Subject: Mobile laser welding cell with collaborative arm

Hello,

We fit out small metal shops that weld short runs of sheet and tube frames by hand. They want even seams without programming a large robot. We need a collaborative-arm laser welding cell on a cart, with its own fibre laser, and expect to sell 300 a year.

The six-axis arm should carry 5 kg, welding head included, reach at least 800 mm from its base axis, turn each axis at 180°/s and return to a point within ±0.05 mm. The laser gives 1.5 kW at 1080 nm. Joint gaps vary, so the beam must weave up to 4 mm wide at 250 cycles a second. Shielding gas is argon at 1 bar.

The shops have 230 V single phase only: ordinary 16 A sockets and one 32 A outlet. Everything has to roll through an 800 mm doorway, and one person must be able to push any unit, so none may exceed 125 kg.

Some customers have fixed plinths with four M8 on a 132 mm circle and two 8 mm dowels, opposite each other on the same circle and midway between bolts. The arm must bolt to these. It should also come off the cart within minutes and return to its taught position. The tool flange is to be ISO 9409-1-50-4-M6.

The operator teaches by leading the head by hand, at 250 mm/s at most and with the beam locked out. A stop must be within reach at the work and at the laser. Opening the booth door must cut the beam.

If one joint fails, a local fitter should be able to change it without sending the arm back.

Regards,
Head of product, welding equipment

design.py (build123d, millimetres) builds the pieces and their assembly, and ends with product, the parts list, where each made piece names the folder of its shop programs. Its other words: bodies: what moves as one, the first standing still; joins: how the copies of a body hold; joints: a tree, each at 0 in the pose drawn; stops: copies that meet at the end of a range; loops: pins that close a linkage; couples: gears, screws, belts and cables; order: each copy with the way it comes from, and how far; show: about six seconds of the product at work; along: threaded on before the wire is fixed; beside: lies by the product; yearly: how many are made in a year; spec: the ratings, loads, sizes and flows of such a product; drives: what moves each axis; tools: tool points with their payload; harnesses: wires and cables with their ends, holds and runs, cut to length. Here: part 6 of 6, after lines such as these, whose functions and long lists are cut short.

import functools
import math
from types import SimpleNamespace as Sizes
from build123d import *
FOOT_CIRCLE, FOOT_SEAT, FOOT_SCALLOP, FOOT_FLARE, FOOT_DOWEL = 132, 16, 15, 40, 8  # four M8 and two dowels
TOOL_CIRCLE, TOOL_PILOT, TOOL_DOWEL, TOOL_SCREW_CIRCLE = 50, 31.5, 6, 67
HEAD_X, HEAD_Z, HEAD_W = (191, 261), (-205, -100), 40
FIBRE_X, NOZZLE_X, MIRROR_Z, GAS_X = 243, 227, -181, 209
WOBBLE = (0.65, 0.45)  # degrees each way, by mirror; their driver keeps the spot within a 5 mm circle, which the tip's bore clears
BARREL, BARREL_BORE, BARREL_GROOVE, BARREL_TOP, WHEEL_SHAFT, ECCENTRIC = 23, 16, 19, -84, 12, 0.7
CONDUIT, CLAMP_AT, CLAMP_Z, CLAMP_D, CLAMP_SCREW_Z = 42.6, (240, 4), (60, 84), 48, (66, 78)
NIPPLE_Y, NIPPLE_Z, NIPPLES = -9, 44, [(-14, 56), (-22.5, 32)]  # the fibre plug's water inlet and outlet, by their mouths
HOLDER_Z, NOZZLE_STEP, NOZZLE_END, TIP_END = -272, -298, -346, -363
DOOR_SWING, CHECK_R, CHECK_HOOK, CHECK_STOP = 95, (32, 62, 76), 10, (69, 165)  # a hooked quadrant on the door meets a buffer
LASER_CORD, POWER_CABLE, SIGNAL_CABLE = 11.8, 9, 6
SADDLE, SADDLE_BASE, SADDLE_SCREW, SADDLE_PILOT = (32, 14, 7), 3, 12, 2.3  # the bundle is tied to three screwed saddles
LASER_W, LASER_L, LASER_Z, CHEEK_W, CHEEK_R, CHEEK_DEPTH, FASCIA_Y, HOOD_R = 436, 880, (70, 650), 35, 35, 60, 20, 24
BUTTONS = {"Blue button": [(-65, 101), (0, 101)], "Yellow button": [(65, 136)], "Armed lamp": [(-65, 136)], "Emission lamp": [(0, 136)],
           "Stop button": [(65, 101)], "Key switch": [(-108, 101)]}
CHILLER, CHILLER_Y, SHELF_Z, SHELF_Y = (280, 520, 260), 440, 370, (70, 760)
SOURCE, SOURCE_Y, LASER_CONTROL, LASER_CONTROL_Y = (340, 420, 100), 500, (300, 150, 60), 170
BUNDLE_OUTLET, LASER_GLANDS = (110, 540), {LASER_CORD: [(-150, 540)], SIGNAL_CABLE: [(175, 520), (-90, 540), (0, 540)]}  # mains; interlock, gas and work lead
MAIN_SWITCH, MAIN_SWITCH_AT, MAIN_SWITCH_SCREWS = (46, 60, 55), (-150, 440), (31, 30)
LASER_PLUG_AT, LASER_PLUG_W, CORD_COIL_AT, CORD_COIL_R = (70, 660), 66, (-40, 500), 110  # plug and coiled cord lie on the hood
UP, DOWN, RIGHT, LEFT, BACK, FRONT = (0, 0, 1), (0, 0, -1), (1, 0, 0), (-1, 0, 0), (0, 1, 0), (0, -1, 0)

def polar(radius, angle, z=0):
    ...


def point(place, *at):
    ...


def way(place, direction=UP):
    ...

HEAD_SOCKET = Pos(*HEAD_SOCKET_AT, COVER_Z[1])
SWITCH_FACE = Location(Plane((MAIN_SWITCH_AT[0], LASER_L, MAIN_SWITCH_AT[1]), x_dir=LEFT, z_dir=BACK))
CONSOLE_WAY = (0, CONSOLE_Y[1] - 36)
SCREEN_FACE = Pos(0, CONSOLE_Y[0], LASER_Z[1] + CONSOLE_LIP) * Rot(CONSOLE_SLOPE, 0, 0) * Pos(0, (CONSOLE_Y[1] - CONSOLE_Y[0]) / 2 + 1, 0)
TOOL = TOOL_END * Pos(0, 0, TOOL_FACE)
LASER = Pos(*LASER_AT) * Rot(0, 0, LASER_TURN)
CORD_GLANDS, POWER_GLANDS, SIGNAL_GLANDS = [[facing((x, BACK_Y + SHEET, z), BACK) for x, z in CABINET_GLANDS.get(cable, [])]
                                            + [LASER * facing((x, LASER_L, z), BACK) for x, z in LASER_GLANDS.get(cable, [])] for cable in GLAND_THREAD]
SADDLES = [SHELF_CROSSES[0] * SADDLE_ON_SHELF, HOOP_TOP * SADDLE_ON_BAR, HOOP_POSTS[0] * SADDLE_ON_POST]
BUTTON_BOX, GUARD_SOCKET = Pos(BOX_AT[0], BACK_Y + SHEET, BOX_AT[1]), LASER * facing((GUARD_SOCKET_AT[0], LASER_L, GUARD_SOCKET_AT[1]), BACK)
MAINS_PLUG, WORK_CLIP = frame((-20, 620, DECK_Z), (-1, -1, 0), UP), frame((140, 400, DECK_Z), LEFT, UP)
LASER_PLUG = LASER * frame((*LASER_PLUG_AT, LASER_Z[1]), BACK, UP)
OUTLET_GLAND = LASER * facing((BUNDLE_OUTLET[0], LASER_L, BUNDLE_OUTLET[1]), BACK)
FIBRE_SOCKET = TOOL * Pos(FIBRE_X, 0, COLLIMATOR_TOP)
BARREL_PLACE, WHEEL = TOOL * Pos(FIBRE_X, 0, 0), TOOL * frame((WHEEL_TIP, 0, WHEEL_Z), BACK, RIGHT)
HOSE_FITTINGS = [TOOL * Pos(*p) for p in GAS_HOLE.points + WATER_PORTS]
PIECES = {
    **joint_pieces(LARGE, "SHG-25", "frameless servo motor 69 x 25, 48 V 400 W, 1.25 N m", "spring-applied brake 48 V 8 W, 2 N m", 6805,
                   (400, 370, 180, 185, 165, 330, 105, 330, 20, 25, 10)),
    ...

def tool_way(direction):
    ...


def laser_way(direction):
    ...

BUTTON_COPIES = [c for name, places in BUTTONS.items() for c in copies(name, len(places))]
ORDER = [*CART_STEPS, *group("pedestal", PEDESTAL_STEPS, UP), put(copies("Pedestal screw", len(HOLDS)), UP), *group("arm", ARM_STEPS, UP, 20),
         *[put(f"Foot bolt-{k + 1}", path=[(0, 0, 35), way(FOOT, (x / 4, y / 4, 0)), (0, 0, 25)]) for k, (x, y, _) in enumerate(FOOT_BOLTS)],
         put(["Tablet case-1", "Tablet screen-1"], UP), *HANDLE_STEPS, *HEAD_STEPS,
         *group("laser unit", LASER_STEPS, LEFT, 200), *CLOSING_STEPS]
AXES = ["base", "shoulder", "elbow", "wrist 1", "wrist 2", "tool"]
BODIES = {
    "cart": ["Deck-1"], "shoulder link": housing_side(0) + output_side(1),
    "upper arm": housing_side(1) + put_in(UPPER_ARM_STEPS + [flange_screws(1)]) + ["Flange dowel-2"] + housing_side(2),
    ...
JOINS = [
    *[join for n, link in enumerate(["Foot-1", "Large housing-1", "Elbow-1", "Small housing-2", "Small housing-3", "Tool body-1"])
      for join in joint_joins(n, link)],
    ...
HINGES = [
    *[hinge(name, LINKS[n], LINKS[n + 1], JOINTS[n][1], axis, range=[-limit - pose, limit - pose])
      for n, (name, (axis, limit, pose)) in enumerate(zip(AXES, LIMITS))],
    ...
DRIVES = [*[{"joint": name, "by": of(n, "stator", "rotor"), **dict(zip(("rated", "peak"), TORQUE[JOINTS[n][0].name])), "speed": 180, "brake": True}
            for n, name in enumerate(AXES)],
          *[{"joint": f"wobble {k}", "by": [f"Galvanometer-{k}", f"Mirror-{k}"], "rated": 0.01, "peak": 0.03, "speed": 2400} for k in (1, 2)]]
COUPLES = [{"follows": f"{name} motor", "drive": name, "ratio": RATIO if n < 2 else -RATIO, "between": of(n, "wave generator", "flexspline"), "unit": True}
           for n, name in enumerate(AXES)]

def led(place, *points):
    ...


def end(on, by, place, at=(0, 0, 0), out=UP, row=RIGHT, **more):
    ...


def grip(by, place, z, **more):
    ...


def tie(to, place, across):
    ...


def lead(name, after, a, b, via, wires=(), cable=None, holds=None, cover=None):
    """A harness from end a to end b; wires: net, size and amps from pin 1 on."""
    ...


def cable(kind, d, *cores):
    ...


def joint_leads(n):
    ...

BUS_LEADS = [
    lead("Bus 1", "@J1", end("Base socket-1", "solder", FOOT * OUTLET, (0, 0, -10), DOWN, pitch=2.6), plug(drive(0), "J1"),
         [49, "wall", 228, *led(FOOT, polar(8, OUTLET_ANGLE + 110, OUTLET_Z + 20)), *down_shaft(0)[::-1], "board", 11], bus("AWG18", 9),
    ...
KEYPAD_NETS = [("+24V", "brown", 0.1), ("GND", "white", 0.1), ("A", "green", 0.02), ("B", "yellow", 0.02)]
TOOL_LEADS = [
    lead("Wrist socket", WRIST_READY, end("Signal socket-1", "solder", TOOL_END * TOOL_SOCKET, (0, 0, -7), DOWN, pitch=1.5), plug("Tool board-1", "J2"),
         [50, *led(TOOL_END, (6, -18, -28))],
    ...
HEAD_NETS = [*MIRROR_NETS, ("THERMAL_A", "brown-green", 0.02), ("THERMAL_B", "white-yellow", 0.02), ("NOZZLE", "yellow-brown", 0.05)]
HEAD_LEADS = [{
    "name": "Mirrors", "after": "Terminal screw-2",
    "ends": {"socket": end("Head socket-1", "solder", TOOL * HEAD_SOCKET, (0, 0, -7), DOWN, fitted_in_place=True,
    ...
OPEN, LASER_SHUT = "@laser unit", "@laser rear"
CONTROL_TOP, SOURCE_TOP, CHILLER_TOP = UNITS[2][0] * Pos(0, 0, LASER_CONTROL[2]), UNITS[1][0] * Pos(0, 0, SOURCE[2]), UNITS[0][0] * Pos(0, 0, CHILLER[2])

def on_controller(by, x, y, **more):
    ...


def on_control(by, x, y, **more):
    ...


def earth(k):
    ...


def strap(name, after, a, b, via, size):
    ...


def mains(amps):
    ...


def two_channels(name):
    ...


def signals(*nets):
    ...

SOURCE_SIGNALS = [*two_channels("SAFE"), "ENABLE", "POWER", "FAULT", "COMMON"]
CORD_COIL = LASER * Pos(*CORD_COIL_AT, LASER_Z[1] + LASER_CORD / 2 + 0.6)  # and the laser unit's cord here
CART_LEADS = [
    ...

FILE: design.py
    lead("Work lead", LASER_SHUT, end("Work clip-1", "solder", WORK_CLIP, (0, 0, 7), LEFT, BACK), on_control("M8 3", 20, 10, fitted_in_place=True),
         [2480, (215, 405, 128), (255, 440, 126), (225, 490, 126), (216, 560, 133), (163, 568, 133), (160, 500, 126), (205, 500, 133), (238, 530, 126),
          (232, 585, 126), (188, 612, 128), (136, 610, 136), (30, 560, 128), (-150, 480, 128), (-290, 470, 132), (-350, 500, 95), (-375, 610, 4),
          (-400, 830, 4), (-490, 950, 4), (-640, 975, 70), (-675, 960, 440), "gland", 790, *led(LASER, (5, 600, 540), (20, 270, 560))],
         cable=cable("red 1x0.5 test cable", SIGNAL_CABLE, ("WORK", "red", 0.05)),
         holds={"gland": grip("Signal gland-5", SIGNAL_GLANDS[4], 6)}),
    lead("Interlock", LASER_SHUT, on_controller("M12 17", -40, -20, fitted_in_place=True), on_control("M12 17", 130, 50, fitted_in_place=True),
         [205, "cabinet", 1470, (-100, 370, 255), (-98, 430, 165), (-92, 520, 132), (-75, 680, 130), (-50, 840, 132), (-40, 960, 165), (-130, 1005, 250),
          (-400, 975, 470), "laser", 725, *led(LASER, (175, 700, 520), (150, 320, 540))],
         cable=cable("14x0.1 screened cable", SIGNAL_CABLE, *signals(*two_channels("STOP"), *SOURCE_SIGNALS, "GUARD", "TOUCH")),
         holds={"cabinet": grip("Signal gland-1", SIGNAL_GLANDS[0], 6), "laser": grip("Signal gland-3", SIGNAL_GLANDS[2], 6)})]

UNITS_IN = "Unit screw-1"
BUTTON_SPOTS = [spot for places in BUTTONS.values() for spot in places]
LASER_LEADS = [
    *[lead(name, UNITS_IN, end(name, "ferrule", LASER * Pos(x, y, LASER_Z[1]), (0, 0, -34), DOWN, pitch=4),
           on_control(f"JST XH {len(nets)}", x, y - LASER_CONTROL_Y + 8), [185],
           [(net, "AWG22 blue", 0.05) for net in nets]) for name, (x, y) in zip(BUTTON_COPIES, BUTTON_SPOTS)
      for nets in [two_channels("STOP") if name == "Stop button-1" else [f"{name.split()[0].upper()}_{k}" for k in (1, 2)]]],
    lead("Touch panel", UNITS_IN, end("Screen case-1", "JST XH 4", LASER * SCREEN_FACE, (0, 32, -11), DOWN), on_control("JST PH 4", 0, 60),
         [260, *led(LASER, (*CONSOLE_WAY, LASER_Z[1]))],
         [(net, f"AWG24 {colour}", amps) for net, colour, amps in KEYPAD_NETS], cover="spiral"),
    lead("Source supply", UNITS_IN, on_control("M23 3", -50, 45), end("Laser source-1", "M23 3", SOURCE_TOP, (-50, -150, 0)),
         [250, *led(LASER, (-50, 280, 600))], cable=cable("3x4 cable", 10.1, *mains(20))),
    lead("Source signals", UNITS_IN, on_control("M12 8", 40, 45), end("Laser source-1", "M12 8", SOURCE_TOP, (40, -160, 0)), [215, *led(LASER, (40, 275, 560))],
         cable=cable("8x0.25 cable", SIGNAL_CABLE, *signals(*SOURCE_SIGNALS))),
    lead("Chiller supply", UNITS_IN, on_control("M17 3", -125, 45), end("Chiller-1", "M17 3", CHILLER_TOP, (-100, CHILLER[1] / 2, -40), BACK),
         [890, *led(LASER, (-150, 270, 540), (-192, 400, 470), (-192, 740, 410), (-160, 815, 355), (-105, 800, 300))],
         cable=cable("3x1.5 cable", 7.1, *mains(6))),
    lead("Chiller alarm", UNITS_IN, on_control("M12 4", -135, -45), end("Chiller-1", "M12 4", CHILLER_TOP, (-120, -CHILLER[1] / 2, -40), FRONT),
         [355, *led(LASER, (-145, 90, 505), (-150, 58, 440), (-135, 56, 340))],
         cable=cable("4x0.25 screened cable", 5.3, *signals(*two_channels("FLOW")))),
    lead("Guard", LASER_SHUT, end("Guard socket-1", "solder", GUARD_SOCKET, (0, 0, -7), DOWN, pitch=1.5), on_control("pluggable 3.81 6", -100, -5),
         [835, *led(LASER, (-125, 700, 595), (-110, 260, 590), (-100, 175, 520))],
         [(net, "AWG22 orange", 0.05) for net in (*two_channels("GUARD"), "DOOR_LAMP_1", "DOOR_LAMP_2")], cover="sleeve"),
    *[lead(f"Water {name}", UNITS_IN, end("Chiller-1", "fitting", CHILLER_TOP, (x, CHILLER[1] / 2, -40), BACK),
           end("Laser source-1", "fitting", SOURCE_TOP, (x, SOURCE[1] / 2, -50), BACK),
           [300, *led(LASER, (x, 820, 355))], cable=cable("PU hose 10x7", 10)) for name, x in (("flow", -20), ("return", 20))],
    strap("Case earth", UNITS_IN, end("Laser control-1", "ferrule", CONTROL_TOP, (LASER_CONTROL[0] / 2, -50, -30), RIGHT, BACK), earth(6), [130], 6),

    strap("Rear earth", OPEN, earth(7), earth(10), [280, *led(LASER, (192, 775, 385), (185, 825, 388), (120, 835, 385), (125, 862, 400))], 4),
    strap("Hatch earth", "Rear screw-6", earth(8), earth(11), [265, *led(LASER, (-175, 230, 385), (-175, 275, 420), (-200, 255, 445))], 4),
    {"name": "Laser mains", "after": LASER_SHUT,
     "ends": {"plug": end("Laser plug-1", "mould", LASER_PLUG, (0, 0, LASER_PLUG_W / 2), LEFT, BACK),
              "jacket": {"by": "strip", "at": point(CORD_GLANDS[0], 0, 0, -30), "along": laser_way(FRONT)},
              "switch": end("Main switch-1", "ferrule", LASER * SWITCH_FACE, (0, 18, -MAIN_SWITCH[2]), DOWN, pitch=14), "earth": earth(9)},
     "holds": {"gland": grip("Cord gland-1", CORD_GLANDS[0], 10)},
     "runs": [["plug", 2550, *led(CORD_COIL, (CORD_COIL_R, 50, 0), *[polar(CORD_COIL_R, -60 * k, 2.4 * k) for k in range(16)],
                                  (-CORD_COIL_R, 200, 38), (-CORD_COIL_R, 390, 40), (-CORD_COIL_R, 478, -38)), "gland", 40, "jacket"],
              {"via": ["jacket", 145, *led(LASER, (-150, 790, 505)), "switch"], "cover": "sleeve"}, ["jacket", 260, *led(LASER, (-90, 810, 480), (-75, 800, 400)), "earth"]],
     "cables": [{**cable("3x6 cable", LASER_CORD, *mains(27)), "from": "plug", "to": "jacket"}],
     "wires": [[net, f"jacket.{k}", to, f"6 mm2 {colour}", amps]
               for k, ((net, colour, amps), to) in enumerate(zip(mains(27), ("switch.1", "switch.2", "earth.1")), 1)]},
    lead("Control supply", LASER_SHUT, end("Main switch-1", "ferrule", LASER * SWITCH_FACE, (0, -18, -MAIN_SWITCH[2]), DOWN, pitch=14),
         on_control("ferrule", -90, 45, pitch=10), [715, *led(LASER, (-125, 760, 435), (-115, 720, 490), (-110, 400, 490), (-92, 260, 505))],
         [(net, f"6 mm2 {colour}", amps) for net, colour, amps in mains(27)[:2]], cover="sleeve"),
    lead("Head water", "Fibre plug-1", end("Fibre plug-1", "fitting", FIBRE_SOCKET, (NIPPLES[1][0], NIPPLE_Y, NIPPLES[1][1]), DOWN),
         end("Hose fitting-2", "fitting", HOSE_FITTINGS[1], (0, 0, 17)), [49], cable=cable("clear PU hose 6x4", 6)),
    lead("Gas supply", LASER_SHUT, on_control("fitting", -22, 62), {"by": "open", "at": point(LASER, -90, 1150, 4), "out": laser_way(FRONT)},
         [725, *led(LASER, (-20, 290, 520), (-90, 600, 540)), "gland", 710, *led(LASER, (-90, 965, 440), (-90, 980, 100))],
         cable=cable("PU hose 6x4", SIGNAL_CABLE),
         holds={"gland": grip("Signal gland-4", SIGNAL_GLANDS[3], 6)})]

# The chiller's second circuit runs through the fibre's plug and then through the head.
# The fibre comes whole with the source. Its capped plug, 38.4 across, goes out first through the gland's bore of 43; hoses and cable follow, and only
# then are the two halves of the slit conduit closed round them and pushed into the gland.
# The loop over the arm, and all that lies inside the sleeve
BUNDLE = {
    "name": "Process bundle", "after": "@stay",
    "ends": {"fibre": end("Fibre plug-1", "mould", FIBRE_SOCKET, (0, 0, 74)), "gas": end("Hose fitting-1", "fitting", HOSE_FITTINGS[0], (0, 0, 17)),
             "inlet": end("Fibre plug-1", "fitting", FIBRE_SOCKET, (NIPPLES[0][0], NIPPLE_Y, NIPPLES[0][1])),
             "outlet": end("Hose fitting-3", "fitting", HOSE_FITTINGS[2], (0, 0, 17)),
             "mirrors": end("Head socket-1", "M12 17", TOOL * HEAD_SOCKET, (0, 0, 52), drawn="Head plug-1"),
             "source": end("Laser source-1", "lead", SOURCE_TOP, (BUNDLE_OUTLET[0], -60, 0), (0, 0.8, 0.6)), "valve": on_control("fitting", 75, 62),
             "drivers": on_control("M12 17", 100, 30, fitted_in_place=True),
             **{name: end("Chiller-1", "fitting", CHILLER_TOP, (x, CHILLER[1] / 2, -40), BACK) for name, x in (("flow", 55), ("return", 75))}},
    "holds": {"head": grip("Conduit clamp-1", TOOL * Pos(*CLAMP_AT, 0), sum(CLAMP_Z) / 2),
              **{name: tie(f"Tie saddle-{k + 1}", SADDLES[k] * Pos(0, 0, SADDLE[2]), 42.6) for k, name in enumerate(("rack", "bar", "post"))},
              "gland": grip("Bundle gland-1", OUTLET_GLAND, 25),
              "inside": {"at": point(LASER, BUNDLE_OUTLET[0], 720, BUNDLE_OUTLET[1]), "along": laser_way(BACK)}},
    "runs": [["fibre", 70.2, "head"], ["inlet", 96, "head"], ["gas", 165, *led(TOOL, (222, 0, -15)), "head"], ["outlet", 170, *led(TOOL, (222, 10, -15)), "head"],
             ["mirrors", 135, *led(TOOL, (220, 27, -10), (230, 14, 22)), "head"],
             {"via": ["head", 2000, (-152, -180, 1630), (-185, -30, 1900), (-200, 210, 1900), (-180, 430, 1610), (-135, 560, 1255), (-88, 597, 1100),
                      (-62, 608, 1005), (-50, 640, 930), "rack", 400, (-110, 890, 925), "bar",
                      850, (-235, 1200, 880), (-300, 1130, 560), "post", 1200, (-385, 1080, 150), (-515, 1155, 85), (-645, 1235, 150), (-695, 1265, 320),
                      (-640, 1185, 490), "gland", 186, "inside"], "cover": "slit conduit 32"},
             ["inside", 294, "source"], ["inside", 560, *led(LASER, (75, 320, 520)), "valve"],
             ["inside", 610, *led(LASER, (100, 480, 590), (100, 290, 580)), "drivers"],
             *[["inside", 540, *led(LASER, (x + 15, 640, 545), (x - 25, 660, 510), (x - 15, 770, 470), (x, 790, 340)), name]
               for name, x in (("flow", 55), ("return", 75))]],
    "cables": [{**cable("black armoured fibre", 5.5), "from": "fibre", "to": "source"}, {**cable("blue PU hose 6x4", 6), "from": "gas", "to": "valve"},
               {**cable("clear PU hose 6x4", 6), "from": "flow", "to": "inlet"}, {**cable("clear PU hose 6x4", 6), "from": "outlet", "to": "return"},
               {**cable("16x0.14 screened robot cable", 6.9, *HEAD_NETS), "from": "mirrors", "to": "drivers"}]}
HARNESSES = [*BUS_LEADS, *[h for n in range(6) for h in joint_leads(n)], *TOOL_LEADS, *HEAD_LEADS, *CART_LEADS, *LASER_LEADS, BUNDLE]


# A straight seam of 400 mm in front of the cart, welded with the nozzle leaning back by 15 degrees: the taught points, by axis.
CIRCLING = [(1, 0), (0, 1), (-1, 0), (0, -1)]
APPROACH, DEPART = (-18, -28.8, -23.5, 47, 14.8, 20.1), (43.4, -23.8, -25.1, 58.4, 9.8, -42.7)
SEAM_POINTS = [(-18, -32, -32.9, 59.5, 14.7, 20.3), (-10.9, -28.1, -36.5, 61.1, 15.2, 12.5), (-3.1, -24.9, -39.4, 63, 15.1, 4.6),
               (5.1, -22.7, -41.5, 65.1, 14.8, -3.6), (13.5, -21.6, -42.8, 67.5, 14.5, -12.7), (21.9, -21.8, -43.1, 69.9, 13.5, -21),
               (30.1, -23.1, -42.7, 72.6, 12.2, -29.5), (37.2, -25.4, -41.7, 75.4, 10.9, -36.3), (43.4, -28.6, -39.9, 78.1, 9.8, -42.5)]


def move(angles, seconds, wobble=(0, 0), **more):
    return {"move": {**dict(zip(AXES, angles)), **{f"wobble {k + 1}": WOBBLE[k] * wobble[k] for k in (0, 1)}}, "seconds": seconds, **more}


SHOW = [move(APPROACH, 1.2), move(SEAM_POINTS[0], 0.4), {"light": True, "seconds": 0.2},
        *[move(p, 0.35, CIRCLING[k % 4], steady=True) for k, p in enumerate(SEAM_POINTS[1:])],
        move(DEPART, 0.4), move([0] * len(AXES), 1.3)]
product = {
    "name": "Cobot laser welding cell", "yearly": 300, "pieces": PIECES, "bodies": BODIES, "joins": JOINS, "joints": HINGES, "couples": COUPLES,
    "drives": DRIVES,
    "loops": [{"type": "slot", "between": ["barrel", "focus wheel"], "at": point(WHEEL, ECCENTRIC, 0, -1), "axis": way(WHEEL), "along": tool_way(BACK)}],
    "stops": [{"joint": "door", "at": 0, "between": ["Door-1", "Door buffer-1"]}, {"joint": "door", "at": DOOR_SWING, "between": ["Door check-1", "Check buffer-1"]}],
    "tools": [{"on": "Tool flange-1", "at": point(TOOL, 0, 0, 0), "payload_kg": 5}],
    "harnesses": HARNESSES, "order": ORDER, "show": SHOW,
    "beside": ["Laser floor-1"],  # the laser unit stands free on its own casters, tied to the cart only by bundle and interlock
    "spec": {"grams": 180000,  # an estimate: arm 22 kg, head and pedestal 7 kg, cart and laser unit 75 kg each
             "volts": 230, "watts": 7820,  # cart and laser unit together, each on its own cord
             "mates": [["Tool flange-1", f"PCD {TOOL_CIRCLE}"], ["Foot-1", f"PCD {FOOT_CIRCLE}"]],
             "flows": [{"of": "argon", "bar": 1, "in": point(TOOL, GAS_X, 0, HEAD_Z[1] + 15), "out": point(TOOL, NOZZLE_X, 0, TIP_END + 2), "bore": 2.5},
                       {"of": "water", "bar": 4, "in": point(HOSE_FITTINGS[1], 0, 0, 15), "out": point(HOSE_FITTINGS[2], 0, 0, 15), "bore": 2.5}]}}
